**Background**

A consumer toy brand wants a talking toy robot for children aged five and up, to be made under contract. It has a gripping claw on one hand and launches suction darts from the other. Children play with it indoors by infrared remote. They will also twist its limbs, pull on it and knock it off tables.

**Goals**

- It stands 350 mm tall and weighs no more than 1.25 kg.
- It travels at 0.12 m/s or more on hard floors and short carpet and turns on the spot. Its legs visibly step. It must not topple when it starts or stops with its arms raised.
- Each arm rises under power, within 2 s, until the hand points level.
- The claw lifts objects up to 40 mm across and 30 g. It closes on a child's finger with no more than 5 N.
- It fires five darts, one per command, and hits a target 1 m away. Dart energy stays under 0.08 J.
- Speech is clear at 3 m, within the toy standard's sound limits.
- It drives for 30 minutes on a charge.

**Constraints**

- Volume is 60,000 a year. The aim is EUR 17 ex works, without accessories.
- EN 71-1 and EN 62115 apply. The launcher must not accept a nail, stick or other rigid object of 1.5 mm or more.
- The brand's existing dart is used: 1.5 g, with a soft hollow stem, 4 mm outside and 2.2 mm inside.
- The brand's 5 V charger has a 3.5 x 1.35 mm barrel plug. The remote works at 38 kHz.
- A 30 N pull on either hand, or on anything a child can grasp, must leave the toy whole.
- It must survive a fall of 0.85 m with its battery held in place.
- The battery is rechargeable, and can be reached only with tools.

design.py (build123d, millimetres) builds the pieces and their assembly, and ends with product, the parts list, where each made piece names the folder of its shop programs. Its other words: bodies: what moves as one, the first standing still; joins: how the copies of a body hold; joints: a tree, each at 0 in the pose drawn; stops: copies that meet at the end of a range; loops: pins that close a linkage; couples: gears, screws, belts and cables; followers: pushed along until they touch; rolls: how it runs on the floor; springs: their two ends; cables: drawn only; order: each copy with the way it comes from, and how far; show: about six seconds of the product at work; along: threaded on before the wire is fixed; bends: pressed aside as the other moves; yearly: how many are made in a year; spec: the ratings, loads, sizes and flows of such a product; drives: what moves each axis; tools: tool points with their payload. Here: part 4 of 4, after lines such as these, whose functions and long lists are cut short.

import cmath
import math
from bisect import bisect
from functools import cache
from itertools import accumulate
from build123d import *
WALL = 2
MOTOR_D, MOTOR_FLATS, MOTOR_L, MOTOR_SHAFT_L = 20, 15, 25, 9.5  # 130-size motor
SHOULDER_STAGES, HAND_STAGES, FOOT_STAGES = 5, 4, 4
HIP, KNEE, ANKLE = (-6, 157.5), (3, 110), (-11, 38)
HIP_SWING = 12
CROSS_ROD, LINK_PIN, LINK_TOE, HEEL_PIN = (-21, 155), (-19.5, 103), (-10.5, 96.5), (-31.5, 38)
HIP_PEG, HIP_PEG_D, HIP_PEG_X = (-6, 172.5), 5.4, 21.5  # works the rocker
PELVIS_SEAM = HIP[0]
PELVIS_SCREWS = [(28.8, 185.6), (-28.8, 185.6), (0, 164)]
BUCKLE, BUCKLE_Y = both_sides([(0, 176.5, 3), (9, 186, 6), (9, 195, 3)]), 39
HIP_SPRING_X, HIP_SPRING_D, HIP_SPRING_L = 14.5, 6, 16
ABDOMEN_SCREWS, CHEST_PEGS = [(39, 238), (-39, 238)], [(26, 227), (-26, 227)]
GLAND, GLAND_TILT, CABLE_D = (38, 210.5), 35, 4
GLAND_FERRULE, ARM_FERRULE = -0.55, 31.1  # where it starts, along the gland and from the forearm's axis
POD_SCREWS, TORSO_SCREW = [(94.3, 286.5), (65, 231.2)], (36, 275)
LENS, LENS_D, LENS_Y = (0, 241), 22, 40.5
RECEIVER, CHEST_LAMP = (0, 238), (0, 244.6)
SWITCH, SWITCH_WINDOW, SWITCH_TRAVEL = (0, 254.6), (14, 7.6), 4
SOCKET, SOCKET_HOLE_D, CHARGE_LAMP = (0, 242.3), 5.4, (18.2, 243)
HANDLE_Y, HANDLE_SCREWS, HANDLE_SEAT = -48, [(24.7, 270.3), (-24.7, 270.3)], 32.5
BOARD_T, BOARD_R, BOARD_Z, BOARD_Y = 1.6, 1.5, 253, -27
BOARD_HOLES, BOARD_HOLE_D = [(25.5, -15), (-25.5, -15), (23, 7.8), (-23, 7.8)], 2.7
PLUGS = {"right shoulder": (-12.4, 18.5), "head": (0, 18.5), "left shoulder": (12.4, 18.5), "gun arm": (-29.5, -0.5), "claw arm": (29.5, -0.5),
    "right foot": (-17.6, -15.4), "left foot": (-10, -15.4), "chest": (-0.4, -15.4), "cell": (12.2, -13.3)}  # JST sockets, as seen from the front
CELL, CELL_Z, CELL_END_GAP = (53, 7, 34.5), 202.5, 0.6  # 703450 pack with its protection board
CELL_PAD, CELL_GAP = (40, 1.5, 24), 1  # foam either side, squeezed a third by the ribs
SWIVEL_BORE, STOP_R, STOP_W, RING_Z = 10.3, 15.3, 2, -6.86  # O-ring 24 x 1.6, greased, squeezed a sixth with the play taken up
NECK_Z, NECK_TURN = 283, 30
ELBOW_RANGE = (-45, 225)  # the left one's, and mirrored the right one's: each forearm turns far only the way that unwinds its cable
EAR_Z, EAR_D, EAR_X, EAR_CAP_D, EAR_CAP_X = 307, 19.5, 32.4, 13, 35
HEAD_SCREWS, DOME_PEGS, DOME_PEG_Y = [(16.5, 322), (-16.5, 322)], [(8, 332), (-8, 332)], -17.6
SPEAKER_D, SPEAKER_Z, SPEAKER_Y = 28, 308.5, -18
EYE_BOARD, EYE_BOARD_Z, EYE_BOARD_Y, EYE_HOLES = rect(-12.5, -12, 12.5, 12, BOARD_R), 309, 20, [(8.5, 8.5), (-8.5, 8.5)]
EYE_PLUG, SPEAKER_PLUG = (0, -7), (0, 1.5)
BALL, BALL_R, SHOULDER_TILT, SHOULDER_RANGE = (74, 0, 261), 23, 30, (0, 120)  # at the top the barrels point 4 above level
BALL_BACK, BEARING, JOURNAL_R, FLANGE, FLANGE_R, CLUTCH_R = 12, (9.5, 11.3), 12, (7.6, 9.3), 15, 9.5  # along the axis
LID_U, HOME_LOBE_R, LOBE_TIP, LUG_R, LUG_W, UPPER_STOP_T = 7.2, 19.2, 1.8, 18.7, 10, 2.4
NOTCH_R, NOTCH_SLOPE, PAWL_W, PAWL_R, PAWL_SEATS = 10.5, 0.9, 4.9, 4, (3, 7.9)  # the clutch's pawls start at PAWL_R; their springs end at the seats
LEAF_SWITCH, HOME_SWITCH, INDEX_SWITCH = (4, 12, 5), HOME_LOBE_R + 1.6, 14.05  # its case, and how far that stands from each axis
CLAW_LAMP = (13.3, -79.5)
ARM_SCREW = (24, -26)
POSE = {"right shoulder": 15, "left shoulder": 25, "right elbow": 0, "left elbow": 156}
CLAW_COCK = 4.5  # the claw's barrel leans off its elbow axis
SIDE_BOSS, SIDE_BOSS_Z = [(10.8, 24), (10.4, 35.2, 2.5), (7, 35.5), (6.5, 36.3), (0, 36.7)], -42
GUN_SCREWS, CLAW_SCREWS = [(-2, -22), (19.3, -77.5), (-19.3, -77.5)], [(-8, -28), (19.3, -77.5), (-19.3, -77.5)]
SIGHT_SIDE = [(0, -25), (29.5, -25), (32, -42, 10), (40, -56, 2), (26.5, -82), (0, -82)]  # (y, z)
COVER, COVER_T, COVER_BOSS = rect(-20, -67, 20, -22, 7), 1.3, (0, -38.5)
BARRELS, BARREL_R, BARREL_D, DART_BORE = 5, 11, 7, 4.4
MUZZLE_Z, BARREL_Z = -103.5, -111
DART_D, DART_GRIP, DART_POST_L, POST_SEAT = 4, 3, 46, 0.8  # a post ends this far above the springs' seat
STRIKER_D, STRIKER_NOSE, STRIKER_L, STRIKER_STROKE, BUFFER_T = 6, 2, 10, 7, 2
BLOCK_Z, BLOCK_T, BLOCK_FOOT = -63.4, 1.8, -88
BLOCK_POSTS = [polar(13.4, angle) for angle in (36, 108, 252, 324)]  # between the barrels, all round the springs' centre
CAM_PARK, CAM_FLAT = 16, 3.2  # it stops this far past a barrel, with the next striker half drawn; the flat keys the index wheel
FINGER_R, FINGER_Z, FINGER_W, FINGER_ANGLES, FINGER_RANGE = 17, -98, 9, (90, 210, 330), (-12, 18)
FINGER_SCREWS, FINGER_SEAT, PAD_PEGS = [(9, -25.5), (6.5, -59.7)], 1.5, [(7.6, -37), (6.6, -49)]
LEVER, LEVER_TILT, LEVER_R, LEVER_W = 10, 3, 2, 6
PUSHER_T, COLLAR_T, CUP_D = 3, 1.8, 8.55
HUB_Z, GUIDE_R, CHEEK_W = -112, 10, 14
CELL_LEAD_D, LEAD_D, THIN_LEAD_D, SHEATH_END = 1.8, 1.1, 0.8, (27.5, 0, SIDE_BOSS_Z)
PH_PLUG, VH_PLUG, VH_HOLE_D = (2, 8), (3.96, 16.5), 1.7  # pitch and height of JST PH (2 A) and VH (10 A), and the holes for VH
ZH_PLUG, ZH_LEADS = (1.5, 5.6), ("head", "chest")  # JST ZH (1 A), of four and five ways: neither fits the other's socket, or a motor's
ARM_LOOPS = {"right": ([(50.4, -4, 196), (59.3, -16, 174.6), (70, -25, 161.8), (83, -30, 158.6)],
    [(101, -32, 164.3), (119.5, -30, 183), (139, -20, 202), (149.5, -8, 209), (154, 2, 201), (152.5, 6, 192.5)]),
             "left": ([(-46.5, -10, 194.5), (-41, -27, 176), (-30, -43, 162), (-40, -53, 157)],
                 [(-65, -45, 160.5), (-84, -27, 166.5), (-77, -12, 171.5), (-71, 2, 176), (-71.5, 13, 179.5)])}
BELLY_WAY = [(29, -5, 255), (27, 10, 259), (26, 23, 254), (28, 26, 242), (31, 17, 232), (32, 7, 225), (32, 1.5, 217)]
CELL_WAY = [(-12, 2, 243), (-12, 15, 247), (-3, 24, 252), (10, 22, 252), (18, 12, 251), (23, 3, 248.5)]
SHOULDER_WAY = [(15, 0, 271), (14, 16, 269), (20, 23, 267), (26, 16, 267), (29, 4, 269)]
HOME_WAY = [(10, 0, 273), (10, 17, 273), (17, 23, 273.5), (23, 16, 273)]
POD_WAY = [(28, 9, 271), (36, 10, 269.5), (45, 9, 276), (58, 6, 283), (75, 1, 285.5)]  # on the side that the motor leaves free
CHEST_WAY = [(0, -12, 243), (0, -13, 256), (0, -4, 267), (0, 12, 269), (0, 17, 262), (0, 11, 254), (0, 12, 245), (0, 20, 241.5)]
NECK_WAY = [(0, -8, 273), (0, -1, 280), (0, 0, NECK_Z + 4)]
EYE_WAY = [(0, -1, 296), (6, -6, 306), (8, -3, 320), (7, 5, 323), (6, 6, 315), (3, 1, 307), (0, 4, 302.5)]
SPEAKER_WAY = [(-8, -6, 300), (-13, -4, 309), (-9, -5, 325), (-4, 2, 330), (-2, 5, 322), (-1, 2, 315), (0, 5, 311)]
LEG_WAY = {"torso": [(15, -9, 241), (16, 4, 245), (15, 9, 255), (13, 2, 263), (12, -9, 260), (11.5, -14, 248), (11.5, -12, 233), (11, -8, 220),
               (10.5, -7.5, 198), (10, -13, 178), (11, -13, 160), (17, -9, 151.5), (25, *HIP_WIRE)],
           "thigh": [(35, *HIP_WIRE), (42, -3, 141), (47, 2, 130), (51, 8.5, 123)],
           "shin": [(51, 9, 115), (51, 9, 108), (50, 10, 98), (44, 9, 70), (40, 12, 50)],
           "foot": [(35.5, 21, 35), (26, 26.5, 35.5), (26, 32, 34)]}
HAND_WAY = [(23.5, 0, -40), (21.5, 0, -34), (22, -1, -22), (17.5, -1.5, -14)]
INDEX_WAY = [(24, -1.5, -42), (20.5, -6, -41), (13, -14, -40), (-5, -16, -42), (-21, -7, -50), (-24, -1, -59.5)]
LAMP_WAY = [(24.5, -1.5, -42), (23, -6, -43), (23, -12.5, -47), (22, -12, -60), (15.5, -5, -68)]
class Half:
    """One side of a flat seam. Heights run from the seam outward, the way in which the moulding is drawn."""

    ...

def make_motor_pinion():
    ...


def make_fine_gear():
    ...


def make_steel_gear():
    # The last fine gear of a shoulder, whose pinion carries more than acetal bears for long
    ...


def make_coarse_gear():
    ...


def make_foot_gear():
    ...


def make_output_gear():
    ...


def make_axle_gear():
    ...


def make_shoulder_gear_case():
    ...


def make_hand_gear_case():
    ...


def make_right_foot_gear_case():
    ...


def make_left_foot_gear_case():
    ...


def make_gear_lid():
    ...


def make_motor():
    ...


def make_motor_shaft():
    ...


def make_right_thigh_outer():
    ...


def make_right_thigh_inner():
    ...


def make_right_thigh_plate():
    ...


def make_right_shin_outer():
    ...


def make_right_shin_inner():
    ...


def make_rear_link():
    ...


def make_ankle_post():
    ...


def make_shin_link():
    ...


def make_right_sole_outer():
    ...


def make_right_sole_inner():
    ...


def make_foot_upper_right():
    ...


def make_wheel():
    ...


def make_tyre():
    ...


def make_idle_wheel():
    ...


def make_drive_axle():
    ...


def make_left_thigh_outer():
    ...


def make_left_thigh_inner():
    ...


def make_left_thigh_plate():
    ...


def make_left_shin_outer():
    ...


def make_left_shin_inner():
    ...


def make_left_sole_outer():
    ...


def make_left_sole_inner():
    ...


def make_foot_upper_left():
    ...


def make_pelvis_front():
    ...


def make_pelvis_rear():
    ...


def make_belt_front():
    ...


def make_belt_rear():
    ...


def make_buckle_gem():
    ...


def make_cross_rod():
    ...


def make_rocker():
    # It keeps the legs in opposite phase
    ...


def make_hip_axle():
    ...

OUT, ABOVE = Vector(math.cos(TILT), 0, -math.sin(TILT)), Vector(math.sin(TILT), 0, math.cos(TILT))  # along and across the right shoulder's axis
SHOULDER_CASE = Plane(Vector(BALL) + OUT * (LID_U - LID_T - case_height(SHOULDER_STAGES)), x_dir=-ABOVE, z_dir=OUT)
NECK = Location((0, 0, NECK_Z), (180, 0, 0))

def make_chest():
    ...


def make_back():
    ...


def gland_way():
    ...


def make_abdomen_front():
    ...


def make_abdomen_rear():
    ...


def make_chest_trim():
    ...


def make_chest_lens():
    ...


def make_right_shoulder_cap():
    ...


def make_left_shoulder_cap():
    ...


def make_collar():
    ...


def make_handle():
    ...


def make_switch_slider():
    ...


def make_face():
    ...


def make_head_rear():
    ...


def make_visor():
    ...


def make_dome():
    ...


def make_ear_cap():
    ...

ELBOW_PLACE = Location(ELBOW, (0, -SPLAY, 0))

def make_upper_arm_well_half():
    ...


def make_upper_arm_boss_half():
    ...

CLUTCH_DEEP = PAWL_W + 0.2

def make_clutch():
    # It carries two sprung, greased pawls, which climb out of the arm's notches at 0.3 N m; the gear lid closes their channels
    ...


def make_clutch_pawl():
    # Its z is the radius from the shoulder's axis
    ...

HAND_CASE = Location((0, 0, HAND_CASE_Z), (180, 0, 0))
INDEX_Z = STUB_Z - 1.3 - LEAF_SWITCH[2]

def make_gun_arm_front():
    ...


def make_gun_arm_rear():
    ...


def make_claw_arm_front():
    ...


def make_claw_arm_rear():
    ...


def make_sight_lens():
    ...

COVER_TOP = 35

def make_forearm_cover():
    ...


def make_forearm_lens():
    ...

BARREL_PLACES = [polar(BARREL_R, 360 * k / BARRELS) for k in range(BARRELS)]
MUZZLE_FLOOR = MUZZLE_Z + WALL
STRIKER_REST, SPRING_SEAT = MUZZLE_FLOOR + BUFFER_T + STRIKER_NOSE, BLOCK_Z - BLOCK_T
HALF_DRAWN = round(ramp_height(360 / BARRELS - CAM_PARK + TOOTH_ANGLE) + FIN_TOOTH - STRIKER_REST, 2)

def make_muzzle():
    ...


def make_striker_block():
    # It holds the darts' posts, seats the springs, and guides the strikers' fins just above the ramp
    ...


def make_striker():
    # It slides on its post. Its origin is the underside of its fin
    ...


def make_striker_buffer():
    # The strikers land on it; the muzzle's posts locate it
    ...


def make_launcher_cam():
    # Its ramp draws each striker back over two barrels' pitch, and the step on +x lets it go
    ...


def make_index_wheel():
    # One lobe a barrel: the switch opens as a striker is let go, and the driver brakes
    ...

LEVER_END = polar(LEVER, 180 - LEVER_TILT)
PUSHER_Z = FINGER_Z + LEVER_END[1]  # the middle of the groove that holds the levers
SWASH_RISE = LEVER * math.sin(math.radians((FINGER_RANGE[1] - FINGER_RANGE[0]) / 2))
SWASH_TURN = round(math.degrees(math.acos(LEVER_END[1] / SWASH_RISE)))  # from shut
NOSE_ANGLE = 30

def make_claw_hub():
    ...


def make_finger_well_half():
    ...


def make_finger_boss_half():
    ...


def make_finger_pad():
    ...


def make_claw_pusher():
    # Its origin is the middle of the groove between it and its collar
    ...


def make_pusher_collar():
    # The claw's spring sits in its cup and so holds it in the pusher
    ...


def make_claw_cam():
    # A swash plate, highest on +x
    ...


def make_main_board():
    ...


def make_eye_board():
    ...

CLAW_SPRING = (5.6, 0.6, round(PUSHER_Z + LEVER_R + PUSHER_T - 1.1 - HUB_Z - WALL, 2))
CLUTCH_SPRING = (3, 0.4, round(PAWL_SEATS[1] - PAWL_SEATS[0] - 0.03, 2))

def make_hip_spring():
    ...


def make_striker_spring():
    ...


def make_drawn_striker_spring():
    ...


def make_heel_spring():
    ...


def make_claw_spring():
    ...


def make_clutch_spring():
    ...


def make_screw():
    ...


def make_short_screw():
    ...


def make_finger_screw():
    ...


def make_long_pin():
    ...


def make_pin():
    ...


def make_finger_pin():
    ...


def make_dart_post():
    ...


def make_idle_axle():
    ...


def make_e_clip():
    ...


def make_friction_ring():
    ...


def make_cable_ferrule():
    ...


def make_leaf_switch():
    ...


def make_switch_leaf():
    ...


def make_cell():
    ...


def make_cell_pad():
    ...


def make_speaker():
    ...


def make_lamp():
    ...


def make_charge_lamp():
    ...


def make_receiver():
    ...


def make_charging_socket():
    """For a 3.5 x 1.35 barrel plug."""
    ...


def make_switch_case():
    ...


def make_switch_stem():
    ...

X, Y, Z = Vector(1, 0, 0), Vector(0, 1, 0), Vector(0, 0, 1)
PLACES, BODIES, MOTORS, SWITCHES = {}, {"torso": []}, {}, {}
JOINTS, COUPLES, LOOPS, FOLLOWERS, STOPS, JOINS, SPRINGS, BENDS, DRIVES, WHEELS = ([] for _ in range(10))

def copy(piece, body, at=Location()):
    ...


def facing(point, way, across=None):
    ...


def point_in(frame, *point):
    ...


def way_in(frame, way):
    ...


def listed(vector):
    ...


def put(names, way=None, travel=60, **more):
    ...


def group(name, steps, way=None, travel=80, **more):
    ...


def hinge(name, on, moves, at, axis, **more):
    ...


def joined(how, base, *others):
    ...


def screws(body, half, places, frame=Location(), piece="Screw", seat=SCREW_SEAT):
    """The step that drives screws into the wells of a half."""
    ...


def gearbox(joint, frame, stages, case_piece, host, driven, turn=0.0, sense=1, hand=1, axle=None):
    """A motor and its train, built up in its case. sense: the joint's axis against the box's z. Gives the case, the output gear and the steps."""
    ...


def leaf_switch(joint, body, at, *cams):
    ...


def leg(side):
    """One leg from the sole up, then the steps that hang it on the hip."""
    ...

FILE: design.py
def launcher(frame, body):
    """It is built up on its block, and the muzzle closes it. Gives the index wheel and the steps."""
    up, cam_at = way_in(frame, Z), frame * Rot(0, 0, CAM_PARK)
    hinge("launcher", body, "launcher cam", frame.position, up)
    muzzle, block = copy("Muzzle", body, frame), copy("Striker block", body, frame)
    cam, wheel = copy("Launcher cam", "launcher cam", cam_at), copy("Index wheel", "launcher cam", cam_at)
    buffer, posts, strikers, springs = copy("Striker buffer", body, frame * Location((0, 0, MUZZLE_FLOOR))), [], [], []
    for k, place in enumerate(BARREL_PLACES):
        name, drawn = f"striker {k + 1}", HALF_DRAWN * (k == 1)
        fin, top = STRIKER_REST + drawn, STRIKER_REST + drawn + STRIKER_L
        posts.append(copy("Dart post", body, frame * facing((*place, SPRING_SEAT + POST_SEAT), -Z)))
        strikers.append(copy("Striker", name, frame * Location((*place, fin), 360 * k / BARRELS)))
        springs.append(copy("Drawn striker spring" if drawn else "Striker spring", body, frame * Location((*place, top))))
        JOINTS.append({"name": name, "type": "slide", "on": body, "moves": name, "at": listed(point_in(frame, *place, fin)),
            "axis": listed(up), "range": [-drawn, round(STRIKER_STROKE + 0.3 - drawn, 2)]})
        FOLLOWERS.append({"joint": name, "between": [strikers[-1], cam], "toward": -1})
        SPRINGS.append({"copy": springs[-1], "from": [name, listed(point_in(frame, *place, top))],
            "to": [body, listed(point_in(frame, *place, SPRING_SEAT))]})
    case, output, drive = gearbox("launcher", frame * HAND_CASE, HAND_STAGES, "Hand gear case", body, "launcher cam", -CAM_PARK, -1)
    joined("press", block, *posts)
    joined("press", cam, wheel, output)
    steps = [put(block), put(posts, -up, 30), put(springs, -up, 50), put(strikers, -up, 35), put(cam, -up, 55),
        *group("muzzle", [put(muzzle), put(buffer, up, 25)], -up, 35), screws(body, Half("z", BLOCK_FOOT, 1), BLOCK_POSTS, frame), put(wheel, up, 10)]
    return wheel, steps + group("launcher drive", drive, up, 20)


def claw(frame, body):
    up, turn = way_in(frame, Z), NOSE_ANGLE + SWASH_TURN
    hub, cam = copy("Claw hub", body, frame), copy("Claw cam", "claw cam", frame * Rot(0, 0, turn))
    pusher = copy("Claw pusher", "claw pusher", frame * Location((0, 0, PUSHER_Z)))
    collar = copy("Pusher collar", "claw pusher", frame * Location((0, 0, PUSHER_Z - LEVER_R - 0.1 - COLLAR_T)))
    spring = copy("Claw spring", body, frame * Location((0, 0, HUB_Z + WALL)))
    hinge("claw", body, "claw cam", frame.position, up)  # one way only: half a turn opens, the next half lets shut
    JOINTS.append({"name": "claw pusher", "type": "slide", "on": body, "moves": "claw pusher", "at": listed(point_in(frame, 0, 0, PUSHER_Z)),
        "axis": listed(up), "range": [round(way * SWASH_RISE - LEVER_END[1], 2) for way in (-1, 1)]})
    FOLLOWERS.append({"joint": "claw pusher", "between": [pusher, cam], "toward": 1})
    SPRINGS.append({"copy": spring, "from": [body, listed(point_in(frame, 0, 0, HUB_Z + WALL))],
        "to": ["claw pusher", listed(point_in(frame, 0, 0, HUB_Z + WALL + CLAW_SPRING[2]))]})
    joined("press", pusher, collar)
    steps = [put(hub), put(spring, up, 30), *group("claw pusher", [put(pusher), put(collar, -up, 10)], up, 30)]
    for k, angle in enumerate(FINGER_ANGLES, 1):
        name, at = f"finger {k}", frame * Rot(0, 0, angle) * Location((FINGER_R, 0, FINGER_Z))
        across, outward = way_in(at, Y), way_in(at, X)
        lever = copy("Finger boss half", name, at)
        build = [put(lever), put(copy("Finger pad", name, at), across, 10), put(copy("Finger well half", name, at), across, 10),
            screws(name, Half("y", 0, 1), FINGER_SCREWS, at, "Finger screw", FINGER_SEAT)]
        pin = copy("Finger pin", body, at * facing((0, -CHEEK_W / 2, 0), Y))
        joined("press", hub, pin)
        hinge(name, body, name, at.position, -across, range=list(FINGER_RANGE))
        FOLLOWERS.append({"joint": name, "between": [lever, collar], "toward": 1})
        steps += [*group(name, build, outward, 30), put(pin, across, 20)]
    case, output, drive = gearbox("claw", frame * HAND_CASE, HAND_STAGES, "Hand gear case", body, "claw cam", -turn, -1)
    joined("press", output, cam)
    return cam, steps + group("claw drive", [*drive, put(cam, -up, 15)], up, 30)


def arm(side):
    """One arm with its shoulder drive, and the steps that lay it in the chest. Gives the forearm's frame too."""
    hand, flip = ("right", "left")[side < 0], Rot(0, 0, 90 - 90 * side)
    shoulder, elbow, upper, fore = (f"{hand} {part}" for part in ("shoulder", "elbow", "upper arm", "forearm"))
    swing, twist = POSE[shoulder], POSE[elbow]
    arm_at = flip * Location(BALL) * Location(Vector(), OUT, side * swing)
    elbow_at = arm_at * ELBOW_PLACE
    fore_at = elbow_at * Rot(0, 0, twist) * Rot(0, CLAW_COCK * (side < 0), 0)
    out, lid, cover = way_in(flip, OUT), way_in(arm_at, Y), way_in(fore_at, -Y * side)
    boss_half, well_half = copy("Upper arm boss half", upper, arm_at), copy("Upper arm well half", upper, arm_at)
    clutch_at = arm_at * facing(OUT * (LID_U + 0.3), OUT, Y)
    clutch, ring = copy("Clutch", upper, clutch_at), copy("Friction ring", fore, elbow_at * Location((0, 0, RING_Z)))
    loaded = [put(clutch)]
    for way in (X, -X):
        at = clutch_at * facing((0, 0, CLUTCH_DEEP - PAWL_W / 2 - 0.05), way, Y)
        ends = [point_in(at, 0, 0, PAWL_SEATS[1] - h) for h in (CLUTCH_SPRING[2], 0)]
        spring, pawl = copy("Clutch spring", upper, facing(ends[0], way_in(at, Z))), copy("Clutch pawl", upper, at)
        SPRINGS.append({"copy": spring, "from": [upper, listed(ends[0])], "to": [upper, listed(ends[1])]})
        loaded += [put(spring, way_in(at, Z), 10), put(pawl, way_in(at, Z), 10)]
    hinge(shoulder, "torso", upper, arm_at.position, out * side, range=[a - swing for a in SHOULDER_RANGE])
    STOPS.extend({"joint": shoulder, "at": a - swing, "between": [(boss_half, well_half)[side < 0], "Back-1"]} for a in SHOULDER_RANGE)
    hinge(elbow, upper, fore, elbow_at.position, way_in(elbow_at, Z), range=sorted(-side * a - twist for a in ELBOW_RANGE), holds_by=[ring, well_half])
    case, output, drive = gearbox(shoulder, flip * SHOULDER_CASE.location, SHOULDER_STAGES, "Shoulder gear case", "torso", upper,
        side * swing + 90, side)
    DRIVES[-1].update(rated=0.2, peak=0.3)  # the pawls start to lift, and let go
    joined("press", output, clutch)
    switch = leaf_switch(shoulder, "torso", flip * facing(Vector(BALL) + OUT * (FLANGE[1] - LEAF_SWITCH[2]) + ABOVE * HOME_SWITCH, OUT, ABOVE),
        boss_half, well_half)
    upper_steps = [put(boss_half), *group(f"{hand} clutch", loaded, lid, 25), put(well_half, lid, 25),
        screws(upper, Half("y", 0, 1), [ARM_SCREW], arm_at), put(ring, -way_in(elbow_at, Z), 10)]
    front, rear = (copy(f"{('Gun', 'Claw')[side < 0]} arm {half}", fore, fore_at) for half in ("front", "rear"))
    gland = way_in(flip, gland_way())
    ferrules = [copy("Cable ferrule", fore, fore_at * facing((ARM_FERRULE, 0, SIDE_BOSS_Z), X)),
        copy("Cable ferrule", "torso", facing(Vector(side * GLAND[0], 0, GLAND[1]) + gland * GLAND_FERRULE, gland))]
    index_at = fore_at * Location((-INDEX_SWITCH, 0, INDEX_Z), 180)
    steps = [put(front), *group(upper, upper_steps, cover, 50), put(ferrules[0], cover, 40)]
    if side > 0:
        (y0, z0, *_), (y1, z1, *_) = SIGHT_SIDE[3:5]
        slope = Vector(0, y0 - y1, z0 - z1).normalized()
        glass_at = fore_at * facing(Vector(0, y0, z0) - slope * 12.5, slope.cross(X), X)
        glass = copy("Sight lens", fore, glass_at * Rot(0, 0, 180))
        joined("glue", front, glass)
        wheel, works = launcher(fore_at, fore)
        steps += [put(leaf_switch("launcher", fore, index_at, wheel), cover, 40), *group("launcher", works, cover, 50), put(rear, cover, 40),
            screws(fore, Half("y", 0, -1), GUN_SCREWS, fore_at), put(glass, way_in(glass_at, Z), 10)]
    else:
        cam, works = claw(fore_at, fore)
        index = leaf_switch("claw", fore, index_at, cam)
        lamp = copy("Lamp", fore, fore_at * facing((CLAW_LAMP[0], 0, CLAW_LAMP[1]), -Z, Y))
        joined("glue", front, lamp)
        steps += [put(index, cover, 40), put(lamp, cover, 40), *group("claw", works, cover, 60), put(rear, cover, 40),
            screws(fore, Half("y", 0, 1), CLAW_SCREWS, fore_at)]
        for half, at in ((rear, fore_at), (front, fore_at * Rot(0, 0, 180))):
            panel = copy("Forearm cover", fore, at)
            glass = copy("Forearm lens", fore, at * facing((COVER_BOSS[0], COVER_TOP - 1.6, COVER_BOSS[1]), Y))
            joined("press", half, panel)
            joined("glue", panel, glass)
            steps += [put(panel, way_in(at, Y), 15), put(glass, way_in(at, Y), 10)]
    return fore_at, [put(switch, -Y, 40), *group(f"{hand} arm", steps + group(shoulder + " drive", drive, -out, 20), -Y, 110),
        put(ferrules[1], -Y, 20)]


def pelvis():
    """The steps for the open rear half, in which the legs' leads are laid, and those that close it once the waist is in."""
    rear, front = copy("Pelvis rear", "torso"), copy("Pelvis front", "torso")
    cross_rod, axle = copy("Cross rod", "torso", Location((0, *CROSS_ROD))), copy("Hip axle", "torso", facing((0, *HIP), X))
    rocker = copy("Rocker", "rocker", Location((0, *HIP_PEG)))
    hinge("rocker", "torso", "rocker", (0, *HIP_PEG), Z)
    springs = []
    for x in (HIP_SPRING_X, -HIP_SPRING_X):
        foot = Vector(x, HIP_PEG[0] + 2, HIP_PEG[1])
        springs.append(copy("Hip spring", "torso", facing(foot, Y)))
        SPRINGS.append({"copy": springs[-1], "from": ["rocker", listed(foot)], "to": ["torso", listed(foot + Y * HIP_SPRING_L)]})
    belts, gem = [copy("Belt front", "torso"), copy("Belt rear", "torso")], copy("Buckle gem", "torso", Location((0, BUCKLE_Y + 2, 0)))
    joined("glue", rear, cross_rod, belts[1])
    joined("glue", front, belts[0], gem)
    opening = [put(rear), put(cross_rod, X, 100), put(axle, Y, 20), put(rocker, Y, 20), put(copy("Abdomen rear", "torso"), Y, 60)]
    return opening, [screws("torso", Half("y", 0, -1), ABDOMEN_SCREWS), put(springs, Y, 20), put(front, Y, 60),
        screws("torso", Half("y", PELVIS_SEAM, -1), PELVIS_SCREWS), put(belts[0], Y, 50), put(belts[1], -Y, 40), put(gem, Y, 10)]


def battery():
    cell = copy("Cell", "torso", Location((0, 0, CELL_Z + CELL[2] / 2)))
    pads = [copy("Cell pad", "torso", Location((0, side * (CELL[1] + CELL_PAD[1]) / 2, CELL_Z + CELL_PAD[2] / 2 + 2))) for side in (1, -1)]
    joined("glue", cell, *pads)
    return group("cell", [put(cell), put(pads[0], Y, 10), put(pads[1], -Y, 10)], -Y, 20)


def chest():
    shell, trim = copy("Chest", "torso"), copy("Chest trim", "torso")
    at = lambda place, y: facing((place[0], y, place[1]), Y, X)
    glass, receiver, lamp = copy("Chest lens", "torso", at(LENS, LENS_Y)), copy("Receiver", "torso",
        at(RECEIVER, LENS_Y - WALL) * Rot(0, 0, 180)), copy("Lamp", "torso", at(CHEST_LAMP, LENS_Y - WALL - 1))
    joined("glue", shell, trim, glass, receiver, lamp)
    return shell, [put(shell), put([receiver, lamp], -Y, 20), put(trim, Y, 20), put(glass, Y, 10), put(copy("Abdomen front", "torso"), -Y, 60)]


MAIN_BOARD = facing((0, BOARD_Y, BOARD_Z), Y, -X)


def back():
    at = lambda place, x=0: facing((place[0] + x, BOARD_Y, place[1]), -Y, X)
    shell, board = copy("Back", "torso"), copy("Main board", "torso", MAIN_BOARD)
    case, stem = copy("Switch case", "torso", at(SWITCH)), copy("Switch stem", "switch", at(SWITCH, SWITCH_TRAVEL / 2))
    socket, lamp = copy("Charging socket", "torso", at(SOCKET)), copy("Charge lamp", "torso", at(CHARGE_LAMP))
    slider = copy("Switch slider", "switch", Location((SWITCH[0] + SWITCH_TRAVEL / 2, BOARD_Y - 7.7, SWITCH[1])))
    JOINTS.append({"name": "switch", "type": "slide", "on": "torso", "moves": "switch", "at": [SWITCH[0], BOARD_Y - 4, SWITCH[1]], "axis": listed(-X),
        "range": [0, SWITCH_TRAVEL], "holds_by": [case, stem]})
    joined("solder", board, case, socket, lamp)
    joined("press", stem, slider)
    fitted = [put(board), put([case, stem], -Y, 10), put([socket, lamp], -Y, 10), put(slider, -Y, 10)]
    steps = [put(shell), put(copy("Handle", "torso"), -Y, 20), screws("torso", Half("y", 4.5 - HANDLE_SEAT, 1), HANDLE_SCREWS, seat=0),
        *group("main board", fitted, Y, 40)]
    steps.append(screws("torso", Half("y", BOARD_Y, 1), [(x, BOARD_Z + z) for x, z in BOARD_HOLES], piece="Short screw", seat=BOARD_T))
    return shell, [*group("back", steps, -Y, 60),
        screws("torso", Half("y", 0, -1), [(side * x, z) for x, z in (*POD_SCREWS, TORSO_SCREW) for side in (1, -1)])]

def head(neck):
    face, rear, visor, dome = (copy(piece, "head") for piece in ("Face", "Head rear", "Visor", "Dome"))
    ring, speaker = copy("Friction ring", "head", NECK * Location((0, 0, RING_Z))), copy("Speaker", "head", facing((0, SPEAKER_Y, SPEAKER_Z), Y))
    board = copy("Eye board", "head", facing((0, EYE_BOARD_Y - BOARD_T, EYE_BOARD_Z), Y, -X))
    ears = [copy("Ear cap", "head", facing((side * (EAR_X - 3.8), 0, EAR_Z), X * side)) for side in (1, -1)]
    hinge("neck", "torso", "head", (0, 0, NECK_Z), Z, range=[-NECK_TURN, NECK_TURN], holds_by=[ring, neck])
    joined("glue", face, visor)
    joined("glue", rear, speaker)
    joined("press", rear, dome)  # it prises off, for the screws under it
    front = [put(face), put(visor, Y, 20), put(board, -Y, 30),
        screws("head", Half("y", EYE_BOARD_Y, -1), [(x, EYE_BOARD_Z + z) for x, z in EYE_HOLES], piece="Short screw", seat=BOARD_T),
        put(ears, -Y, 20)]
    return [put(ring, Z, 10), *group("face", front, Y, 50), *group("head rear", [put(rear), put(speaker, Y, 25)], path=[[0, -14.5, 0], [0, -15, 30]]),
        screws("head", Half("y", 0, -1), HEAD_SCREWS), put(dome, -Y, 45)]


def on(body, *points, frame=Location()):
    return [(body, point_in(frame, *p)) for p in points]


def cable(d, finish, stations):
    """A smooth cable through (body, point) stations."""
    points = [p for _, p in stations]
    runs = [(b - a).normalized() for a, b in zip(points, points[1:])]
    ways = [runs[0], *((a + b).normalized() for a, b in zip(runs, runs[1:])), runs[-1]]
    return {"d": d, "finish": finish, "through": [[body, listed(p), listed(way)] for (body, p), way in zip(stations, ways)]}


def cores(d, colours, starts, way, ends):
    """Leads that run side by side along a way, each from its own terminal to its own terminal."""
    points, across, shifts = [starts[0][-1][1], *(p for _, p in way), ends[0][0][1]], ends[1][0][1] - ends[0][0][1], []
    for before, after in reversed(list(zip(points, points[2:]))):
        run = (after - before).normalized()
        across = (across - run * across.dot(run)).normalized()
        shifts.insert(0, across * d)
    beside = lambda k: [(body, p + shift * (k - (len(colours) - 1) / 2)) for (body, p), shift in zip(way, shifts)]
    return [cable(d, colour + " plastic", [*starts[k], *beside(k), *ends[k]]) for k, colour in enumerate(colours)]


def plug(name, ways, *pins):
    """The ends of leads at pins of a socket on the main board."""
    (x, y), (pitch, high) = PLUGS[name], VH_PLUG if name == "cell" else ZH_PLUG if name in ZH_LEADS else PH_PLUG
    return [on("torso", *((x + pitch * (pin - (ways + 1) / 2), y, BOARD_T + h) for h in (0, high)), frame=MAIN_BOARD) for pin in pins]


def tags(body, frame, middle, lead_in, pitch, count=2):
    """The ends of leads at a part's terminals, which stand in a row at the pitch."""
    places = [Vector(middle) + Vector(pitch) * (k - (count - 1) / 2) for k in range(count)]
    return [on(body, p + Vector(lead_in), p, frame=frame) for p in places]


def side_cables(side):
    """The leads of one side: shoulder motor and its home switch, foot motor, and the sheathed cable to the forearm."""
    hand, forearm_at = (("right", GUN_AT), ("left", CLAW_AT))[side < 0]
    shoulder, fore, tool, board_plug = f"{hand} shoulder", f"{hand} forearm", ("launcher", "claw")[side < 0], PLUGS[("gun arm", "claw arm")[side < 0]]
    sided = lambda body, points: on(body, *((side * x, y, z) for x, y, z in points))
    inside = lambda points: on(fore, *points, frame=forearm_at)
    motor = lambda starts, way, joint, body, y: cores(LEAD_D, ("red", "black"), starts, way,
        tags(body, MOTORS[joint], (1, y, -MOTOR_L), -1.5 * Z, 4 * X))
    gland = [Vector(GLAND[0], 0, GLAND[1]) + gland_way() * h for h in (-2.5, 1, 5)]
    sheath = [*on("torso", (*board_plug, BOARD_T), (*board_plug, BOARD_T + PH_PLUG[1]), frame=MAIN_BOARD), *sided("torso", [*BELLY_WAY, *gland]),
        *on("torso", *ARM_LOOPS[hand][0])]
    # The sheath holds four cores on the right and five on the left, and its loop hangs free between its ends
    sheath += [*on(f"{hand} upper arm", ARM_LOOPS[hand][1][0]), *on(fore, *ARM_LOOPS[hand][1][1:]), *inside([(39, 0, SIDE_BOSS_Z), (35, 0, SIDE_BOSS_Z), SHEATH_END])]
    stripped, leg_way = [inside([SHEATH_END])] * 2, [s for part, way in LEG_WAY.items()
        for s in sided(part if part == "torso" else f"{hand} {part}", way)]
    leads = [cable(CABLE_D, "black rubber", sheath), *motor(stripped, inside(HAND_WAY), tool, fore, 7.5)]
    leads += motor(plug(shoulder, 4, 1, 2), sided("torso", SHOULDER_WAY), shoulder, "torso", 7.5)
    leads += motor(plug(f"{hand} foot", 2, 1, 2), leg_way, f"{hand} wheels", f"{hand} foot", -7.5 * side)
    leads += cores(THIN_LEAD_D, ("blue", "black"), plug(shoulder, 4, 3, 4),
        [*sided("torso", HOME_WAY), *on("torso", *POD_WAY, frame=Rot(0, 0, 90 - 90 * side))],
        tags("torso", SWITCHES[shoulder], (2, 0, 0), -2 * Z, 2 * Y))
    leads += cores(THIN_LEAD_D, ("blue", "black"), stripped, inside(INDEX_WAY), tags(fore, SWITCHES[tool], (LEAF_SWITCH[0], 0, 2.5), X, 2 * Z))
    if side < 0:
        leads += cores(THIN_LEAD_D, ("yellow", "black"), stripped, inside(LAMP_WAY),
            tags(fore, forearm_at, (CLAW_LAMP[0], 0, CLAW_LAMP[1] + 4), Z, 2.5 * Y))
    return leads


def middle_cables():
    """The cell's lead, the head's harness with a plug at each end, and the leads of speaker, chest lamp and receiver."""
    fixed = lambda body, *row: tags(body, Location(), *row)
    eye_plug = lambda place, ways: fixed("head", (-place[0], EYE_BOARD_Y - BOARD_T, EYE_BOARD_Z + place[1]), -PH_PLUG[1] * Y, -PH_PLUG[0] * X, ways)
    speaker = [ends[::-1] for ends in fixed("head", (0, SPEAKER_Y + 3, SPEAKER_Z - 9), 5 * Y, -5 * X)]
    lamp = fixed("torso", (CHEST_LAMP[0], LENS_Y - WALL - 5, CHEST_LAMP[1]), -6 * Y, -2.5 * X)
    receiver = fixed("torso", (RECEIVER[0], LENS_Y - WALL - 3, RECEIVER[1]), -6 * Y, -2.5 * X, 3)
    chest_way = lambda shift: on("torso", *((x + shift, y, z) for x, y, z in CHEST_WAY))
    return [
        *cores(CELL_LEAD_D, ("red", "black", "white"), plug("cell", 3, 1, 2, 3), on("torso", *CELL_WAY),
            fixed("torso", (CELL[0] / 2 - 2, 0, CELL_Z + CELL[2]), 3 * Z, 2 * Y, 3)),
        *cores(THIN_LEAD_D, ("white", "white", "yellow", "black"), plug("head", 4, 1, 2, 3, 4), [*on("torso", *NECK_WAY), *on("head", *EYE_WAY)],
            eye_plug(EYE_PLUG, 4)),
        *cores(THIN_LEAD_D, ("white", "white"), speaker, on("head", *SPEAKER_WAY), eye_plug(SPEAKER_PLUG, 2)),
        *cores(THIN_LEAD_D, ("yellow", "black"), plug("chest", 5, 4, 5), chest_way(-2), lamp),
        *cores(THIN_LEAD_D, ("red", "white", "black"), plug("chest", 5, 1, 2, 3), chest_way(1), receiver),
    ]


open_pelvis, close_pelvis = pelvis()
CHEST, chest_steps = chest()
(GUN_AT, right_arm), (CLAW_AT, left_arm) = arm(1), arm(-1)
BACK, back_steps = back()
COLLAR_COPY, CAPS = copy("Collar", "torso"), [copy(f"{hand} shoulder cap", "torso") for hand in ("Right", "Left")]
joined("glue", BACK, COLLAR_COPY)
joined("press", BACK, *CAPS)  # they prise off before the back is opened
# Each limb comes finished, with its lead and plug, and the lead is laid into open halves. The plugs go in before the back is closed.
ORDER = [*open_pelvis, *leg(1), *leg(-1), *group("front", [*chest_steps, *right_arm, *left_arm, *battery()], Y, 110), *close_pelvis, *back_steps,
    *head(CHEST), put(COLLAR_COPY, path=[[0, 0, 11.2], [0, -30, 0]]), put(CAPS, Z, 25)]

if __name__ == "__main__":
    assembly = Compound(children=[
        *[at * make_face() for at in PLACES["Face"]],  # Face
        *[at * make_head_rear() for at in PLACES["Head rear"]],  # Head rear
        *[at * make_visor() for at in PLACES["Visor"]],  # Visor
        *[at * make_dome() for at in PLACES["Dome"]],  # Dome
        *[at * make_ear_cap() for at in PLACES["Ear cap"]],  # Ear cap
        *[at * make_chest() for at in PLACES["Chest"]],  # Chest
        *[at * make_back() for at in PLACES["Back"]],  # Back
        *[at * make_abdomen_front() for at in PLACES["Abdomen front"]],  # Abdomen front
        *[at * make_abdomen_rear() for at in PLACES["Abdomen rear"]],  # Abdomen rear
        *[at * make_chest_trim() for at in PLACES["Chest trim"]],  # Chest trim
        *[at * make_chest_lens() for at in PLACES["Chest lens"]],  # Chest lens
        *[at * make_right_shoulder_cap() for at in PLACES["Right shoulder cap"]],  # Right shoulder cap
        *[at * make_left_shoulder_cap() for at in PLACES["Left shoulder cap"]],  # Left shoulder cap
        *[at * make_collar() for at in PLACES["Collar"]],  # Collar
        *[at * make_handle() for at in PLACES["Handle"]],  # Handle
        *[at * make_switch_slider() for at in PLACES["Switch slider"]],  # Switch slider
        *[at * make_pelvis_front() for at in PLACES["Pelvis front"]],  # Pelvis front
        *[at * make_pelvis_rear() for at in PLACES["Pelvis rear"]],  # Pelvis rear
        *[at * make_belt_front() for at in PLACES["Belt front"]],  # Belt front
        *[at * make_belt_rear() for at in PLACES["Belt rear"]],  # Belt rear
        *[at * make_buckle_gem() for at in PLACES["Buckle gem"]],  # Buckle gem
        *[at * make_cross_rod() for at in PLACES["Cross rod"]],  # Cross rod
        *[at * make_rocker() for at in PLACES["Rocker"]],  # Rocker
        *[at * make_right_thigh_outer() for at in PLACES["Right thigh outer"]],  # Right thigh outer
        *[at * make_right_thigh_inner() for at in PLACES["Right thigh inner"]],  # Right thigh inner
        *[at * make_right_shin_outer() for at in PLACES["Right shin outer"]],  # Right shin outer
        *[at * make_right_shin_inner() for at in PLACES["Right shin inner"]],  # Right shin inner
        *[at * make_right_sole_outer() for at in PLACES["Right sole outer"]],  # Right sole outer
        *[at * make_right_sole_inner() for at in PLACES["Right sole inner"]],  # Right sole inner
        *[at * make_right_thigh_plate() for at in PLACES["Right thigh plate"]],  # Right thigh plate
        *[at * make_foot_upper_right() for at in PLACES["Foot upper right"]],  # Foot upper right
        *[at * make_right_foot_gear_case() for at in PLACES["Right foot gear case"]],  # Right foot gear case
        *[at * make_left_thigh_outer() for at in PLACES["Left thigh outer"]],  # Left thigh outer
        *[at * make_left_thigh_inner() for at in PLACES["Left thigh inner"]],  # Left thigh inner
        *[at * make_left_shin_outer() for at in PLACES["Left shin outer"]],  # Left shin outer
        *[at * make_left_shin_inner() for at in PLACES["Left shin inner"]],  # Left shin inner
        *[at * make_left_sole_outer() for at in PLACES["Left sole outer"]],  # Left sole outer
        *[at * make_left_sole_inner() for at in PLACES["Left sole inner"]],  # Left sole inner
        *[at * make_left_thigh_plate() for at in PLACES["Left thigh plate"]],  # Left thigh plate
        *[at * make_foot_upper_left() for at in PLACES["Foot upper left"]],  # Foot upper left
        *[at * make_left_foot_gear_case() for at in PLACES["Left foot gear case"]],  # Left foot gear case
        *[at * make_rear_link() for at in PLACES["Rear link"]],  # Rear link
        *[at * make_ankle_post() for at in PLACES["Ankle post"]],  # Ankle post
        *[at * make_shin_link() for at in PLACES["Shin link"]],  # Shin link
        *[at * make_wheel() for at in PLACES["Wheel"]],  # Wheel
        *[at * make_tyre() for at in PLACES["Tyre"]],  # Tyre
        *[at * make_idle_wheel() for at in PLACES["Idle wheel"]],  # Idle wheel
        *[at * make_shoulder_gear_case() for at in PLACES["Shoulder gear case"]],  # Shoulder gear case
        *[at * make_hand_gear_case() for at in PLACES["Hand gear case"]],  # Hand gear case
        *[at * make_gear_lid() for at in PLACES["Gear lid"]],  # Gear lid
        *[at * make_motor_pinion() for at in PLACES["Motor pinion"]],  # Motor pinion
        *[at * make_fine_gear() for at in PLACES["Fine gear"]],  # Fine gear
        *[at * make_steel_gear() for at in PLACES["Steel gear"]],  # Steel gear
        *[at * make_coarse_gear() for at in PLACES["Coarse gear"]],  # Coarse gear
        *[at * make_foot_gear() for at in PLACES["Foot gear"]],  # Foot gear
        *[at * make_output_gear() for at in PLACES["Output gear"]],  # Output gear
        *[at * make_axle_gear() for at in PLACES["Axle gear"]],  # Axle gear
        *[at * make_upper_arm_well_half() for at in PLACES["Upper arm well half"]],  # Upper arm well half
        *[at * make_upper_arm_boss_half() for at in PLACES["Upper arm boss half"]],  # Upper arm boss half
        *[at * make_clutch() for at in PLACES["Clutch"]],  # Clutch
        *[at * make_gun_arm_front() for at in PLACES["Gun arm front"]],  # Gun arm front
        *[at * make_gun_arm_rear() for at in PLACES["Gun arm rear"]],  # Gun arm rear
        *[at * make_claw_arm_front() for at in PLACES["Claw arm front"]],  # Claw arm front
        *[at * make_claw_arm_rear() for at in PLACES["Claw arm rear"]],  # Claw arm rear
        *[at * make_sight_lens() for at in PLACES["Sight lens"]],  # Sight lens
        *[at * make_forearm_cover() for at in PLACES["Forearm cover"]],  # Forearm cover
        *[at * make_forearm_lens() for at in PLACES["Forearm lens"]],  # Forearm lens
        *[at * make_muzzle() for at in PLACES["Muzzle"]],  # Muzzle
        *[at * make_striker_block() for at in PLACES["Striker block"]],  # Striker block
        *[at * make_striker() for at in PLACES["Striker"]],  # Striker
        *[at * make_launcher_cam() for at in PLACES["Launcher cam"]],  # Launcher cam
        *[at * make_index_wheel() for at in PLACES["Index wheel"]],  # Index wheel
        *[at * make_claw_hub() for at in PLACES["Claw hub"]],  # Claw hub
        *[at * make_finger_well_half() for at in PLACES["Finger well half"]],  # Finger well half
        *[at * make_finger_boss_half() for at in PLACES["Finger boss half"]],  # Finger boss half
        *[at * make_finger_pad() for at in PLACES["Finger pad"]],  # Finger pad
        *[at * make_claw_pusher() for at in PLACES["Claw pusher"]],  # Claw pusher
        *[at * make_pusher_collar() for at in PLACES["Pusher collar"]],  # Pusher collar
        *[at * make_claw_cam() for at in PLACES["Claw cam"]],  # Claw cam
        *[at * make_hip_axle() for at in PLACES["Hip axle"]],  # Hip axle
        *[at * make_clutch_pawl() for at in PLACES["Clutch pawl"]],  # Clutch pawl
        *[at * make_striker_buffer() for at in PLACES["Striker buffer"]],  # Striker buffer
        *[at * make_hip_spring() for at in PLACES["Hip spring"]],  # Hip spring
        *[at * make_heel_spring() for at in PLACES["Heel spring"]],  # Heel spring
        *[at * make_striker_spring() for at in PLACES["Striker spring"]],  # Striker spring
        *[at * make_drawn_striker_spring() for at in PLACES["Drawn striker spring"]],  # Drawn striker spring
        *[at * make_claw_spring() for at in PLACES["Claw spring"]],  # Claw spring
        *[at * make_clutch_spring() for at in PLACES["Clutch spring"]],  # Clutch spring
        *[at * make_main_board() for at in PLACES["Main board"]],  # Main board
        *[at * make_eye_board() for at in PLACES["Eye board"]],  # Eye board
        *[at * make_screw() for at in PLACES["Screw"]],  # Screw
        *[at * make_short_screw() for at in PLACES["Short screw"]],  # Short screw
        *[at * make_finger_screw() for at in PLACES["Finger screw"]],  # Finger screw
        *[at * make_long_pin() for at in PLACES["Long pin"]],  # Long pin
        *[at * make_pin() for at in PLACES["Pin"]],  # Pin
        *[at * make_dart_post() for at in PLACES["Dart post"]],  # Dart post
        *[at * make_finger_pin() for at in PLACES["Finger pin"]],  # Finger pin
        *[at * make_idle_axle() for at in PLACES["Idle axle"]],  # Idle axle
        *[at * make_drive_axle() for at in PLACES["Drive axle"]],  # Drive axle
        *[at * make_e_clip() for at in PLACES["E-clip"]],  # E-clip
        *[at * make_friction_ring() for at in PLACES["Friction ring"]],  # Friction ring
        *[at * make_cable_ferrule() for at in PLACES["Cable ferrule"]],  # Cable ferrule
        *[at * make_motor() for at in PLACES["Motor"]],  # Motor
        *[at * make_motor_shaft() for at in PLACES["Motor shaft"]],  # Motor shaft
        *[at * make_leaf_switch() for at in PLACES["Leaf switch"]],  # Leaf switch
        *[at * make_switch_leaf() for at in PLACES["Switch leaf"]],  # Switch leaf
        *[at * make_cell() for at in PLACES["Cell"]],  # Cell
        *[at * make_cell_pad() for at in PLACES["Cell pad"]],  # Cell pad
        *[at * make_speaker() for at in PLACES["Speaker"]],  # Speaker
        *[at * make_lamp() for at in PLACES["Lamp"]],  # Lamp
        *[at * make_charge_lamp() for at in PLACES["Charge lamp"]],  # Charge lamp
        *[at * make_receiver() for at in PLACES["Receiver"]],  # Receiver
        *[at * make_charging_socket() for at in PLACES["Charging socket"]],  # Charging socket
        *[at * make_switch_case() for at in PLACES["Switch case"]],  # Switch case
        *[at * make_switch_stem() for at in PLACES["Switch stem"]],  # Switch stem
    ])

BLACK, RED, NATURAL, SILVER = "black plastic", "#d9202a plastic", "white plastic", "silver paint"
MADE = {
    ("ABS", BLACK): ["Face", "Head rear", "Chest", "Back", "Collar", "Pelvis front", "Pelvis rear", "Cross rod", "Right thigh outer",
    "Right thigh inner", "Right shin outer",
        "Right shin inner", "Right sole outer", "Right sole inner", "Left thigh outer", "Left thigh inner", "Left shin outer", "Left shin inner",
            "Left sole outer",
        "Left sole inner", "Gun arm front", "Gun arm rear", "Claw arm front", "Claw arm rear", "Forearm cover"],
    ("PC", "#1d3328 translucent plastic"): ["Visor"],
    ("PC", "#0c6b35 clear plastic"): ["Dome"],
    ("ABS", RED): ["Ear cap", "Chest trim", "Handle", "Switch slider", "Belt front", "Belt rear", "Right thigh plate", "Left thigh plate",
    "Rear link", "Finger well half",
        "Finger boss half"],
    ("ABS", SILVER): ["Abdomen front", "Abdomen rear", "Right shoulder cap", "Left shoulder cap", "Foot upper right", "Foot upper left",
    "Upper arm well half", "Upper arm boss half"],
    ("PC", "#c01818 clear plastic"): ["Chest lens"],
    ("PC", "#b81414 translucent plastic"): ["Buckle gem", "Sight lens", "Forearm lens", "Muzzle", "Claw hub"],
    ("acetal (POM)", NATURAL): ["Rocker", "Shin link", "Wheel", "Motor pinion", "Fine gear", "Axle gear", "Clutch",
    "Foot gear", "Striker", "Index wheel", "Claw pusher", "Pusher collar"],
    ("alloy steel 42CrMo4", "steel"): ["Steel gear", "Coarse gear"],
    ("PA6-GF30", NATURAL): ["Output gear"],
    ("ABS", NATURAL): ["Right foot gear case", "Left foot gear case", "Shoulder gear case", "Hand gear case", "Striker block"],
    ("acetal (POM)", "dark grey plastic"): ["Ankle post", "Idle wheel"],
    ("TPE", "black rubber"): ["Tyre"],
    ("PA6", NATURAL): ["Gear lid", "Launcher cam", "Claw cam", "Clutch pawl"],
    ("TPE", "dark grey rubber"): ["Finger pad", "Striker buffer"],
    ("cold-heading steel C10C", "zinc steel"): ["Hip axle"],
    ("spring steel", "steel"): ["Hip spring", "Heel spring", "Striker spring", "Drawn striker spring", "Claw spring", "Clutch spring"],
    ("FR4", "green"): ["Main board", "Eye board"],
}
bought = lambda name, material, finish, grams: {"bought": name, "material": material, "finish": finish, "grams": grams}
BOUGHT = {
    "Screw": {"bought": "TAPPING 2.3x8"},
    "Short screw": {"bought": "TAPPING 2.3x7"},
    "Finger screw": {"bought": "TAPPING 1.7x5"},
    # Bronze pins, greased: the hardened steel gears run straight on them
    "Long pin": bought("gear shaft 2 x 16, knurled at one end", "phosphor bronze", "phosphor bronze", 0.44),
    "Pin": bought("gear shaft 2 x 14, knurled at one end", "phosphor bronze", "phosphor bronze", 0.39),
    "Dart post": bought("toy shaft 2 x 46, knurled at one end", "steel", "steel", 1.1),
    "Finger pin": bought("hinge pin 2 x 14, knurled at one end", "steel", "steel", 0.34),
    "Idle axle": bought("plain toy axle 2 x 36", "steel", "steel", 0.9),
    "Drive axle": bought("toy axle 2 x 64, knurled at its three seats", "steel", "steel", 1.5),
    "E-clip": {"bought": "DIN6799 3.2"},
    "Friction ring": {"bought": "ORING 24x1.6"},
    "Cable ferrule": bought("crimp stop ferrule 7.5 x 2.5 for 4 mm cable", "aluminium", "aluminium", 0.23),
    "Motor": bought("130-size DC motor 3.7 V 1.5 W, 1.7 A stalled, knurled shaft, with capacitor", "steel", "steel", 16),
    "Motor shaft": bought("130-size DC motor 3.7 V 1.5 W, 1.7 A stalled, knurled shaft, with capacitor", "steel", "steel", 0.9),
    "Leaf switch": bought("leaf switch 16 V 0.1 A", "PA6", BLACK, 0.3),
    "Switch leaf": {"bought": "leaf switch 16 V 0.1 A", "material": "phosphor bronze", "finish": "phosphor bronze", "flexible": True},
    "Cell": bought("lithium polymer cell 703450, 3.7 V 1000 mAh 10C, with 8 A protection circuit, thermistor and JST VH plug", "aluminium",
        "aluminium", 25),
    "Cell pad": bought("self-adhesive foam pad 40 x 24 x 1.5", "foam", "black foam", 0.15),
    "Speaker": bought("speaker 28 mm, 8 ohm 1 W", "steel", "dark grey paint", 6),
    "Lamp": {"bought": "LED 3"},
    "Charge lamp": bought("red LED 3 mm on a 7 mm spacer", "PC", RED, 0.3),
    "Receiver": bought("infrared receiver module 38 kHz, 2.7 to 5.5 V", "PC", BLACK, 0.4),
    "Charging socket": bought("upright DC socket 3.5 x 1.35 with three lugs, 5 V 1 A", "PA6", BLACK, 0.8),
    "Switch case": bought("slide switch SS-12D10, 1P2T with detent, 6 V 5 A", "steel", "steel", 0.9),
    "Switch stem": bought("slide switch SS-12D10, 1P2T with detent, 6 V 5 A", "PA6", BLACK, 0.1),
}

product = {
    "name": "Talking toy robot with claw and dart launcher",
    "yearly": 60000,
    "pieces": {**{name: {"folder": name.lower().replace(" ", "_"), "material": material, "finish": finish}
        for (material, finish), names in MADE.items() for name in names}, **BOUGHT},
    "bodies": BODIES,
    "joins": JOINS,
    "joints": JOINTS,
    "stops": STOPS,
    "loops": LOOPS,
    "couples": COUPLES,
    "followers": FOLLOWERS,
    "bends": BENDS,
    "springs": SPRINGS,
    "drives": DRIVES,
    "tools": [{"on": "Claw hub-1", "at": listed(point_in(CLAW_AT, 0, 0, FINGER_Z - 45)), "payload_kg": 0.03},
        {"on": "Muzzle-1", "at": listed(point_in(GUN_AT, 0, 0, BARREL_Z)), "payload_kg": 0.01}],
    "rolls": {"along": [0, 1, 0], "wheels": WHEELS},
    # Rails: the cell's 3.7 V, 5 A, comes through a JST VH plug (10 A), a 5 A resettable fuse and the 5 A slide switch to three HR8833 and the PAM8302.
    # Shunts of 0.3 ohm hold each motor to 0.67 A, so that all six and the speaker could take 4.5 A; the controller runs four at most, 3 A.
    # A stalled motor burns 1 W of its 1.5, and the controller ends any move after 4 s.
    # It opens the claw only with the left arm 25 degrees or more above home, clear of the leg, and shuts it before that arm goes lower.
    # 3.0 V, 250 mA from the MCP1700 feeds the ATmega328P, the speech flash, the receiver and the lamps. With the switch at off, which also stops
    # all drives, the TP4056 charges the cell with 0.5 A from the socket's 5 V and watches its thermistor.
    # Foot motors: U11, ramped over 0.3 s; leads through waist, hips and knees. Shoulder motors: U12 and U13; their home switches: inputs, on the same plugs.
    # Launcher and claw motors: U12 and U13, through the sheathed cables, which also take each hand's index switch and the claw's lamp.
    # Speaker and eye board: one harness through the neck, from a four-way JST ZH. Receiver and chest lamp: a five-way JST ZH.
    "cables": [*side_cables(1), *side_cables(-1), *middle_cables()],
    "order": ORDER,
    "show": [
        {"move": {"right hip": HIP_SWING, "roll": 30}, "seconds": 0.5},
        {"move": {"right hip": -HIP_SWING, "roll": 90}, "seconds": 0.8},
        {"move": {"right hip": 0, "roll": 120}, "seconds": 0.5},
        {"move": {"right shoulder": SHOULDER_RANGE[1] - POSE["right shoulder"], "neck": -25}, "seconds": 1.2},
        {"move": {"launcher": 360}, "seconds": 1.2, "steady": True},
        {"move": {"left shoulder": 55, "left elbow": -60, "claw": 180 - SWASH_TURN, "neck": 25}, "seconds": 1},
        {"move": {"claw": 360 - SWASH_TURN}, "seconds": 0.7},
        {"light": True, "seconds": 0.5},
    ],
    "spec": {"size": [None, None, 350], "grams": 1100, "volts": 3.7},
}
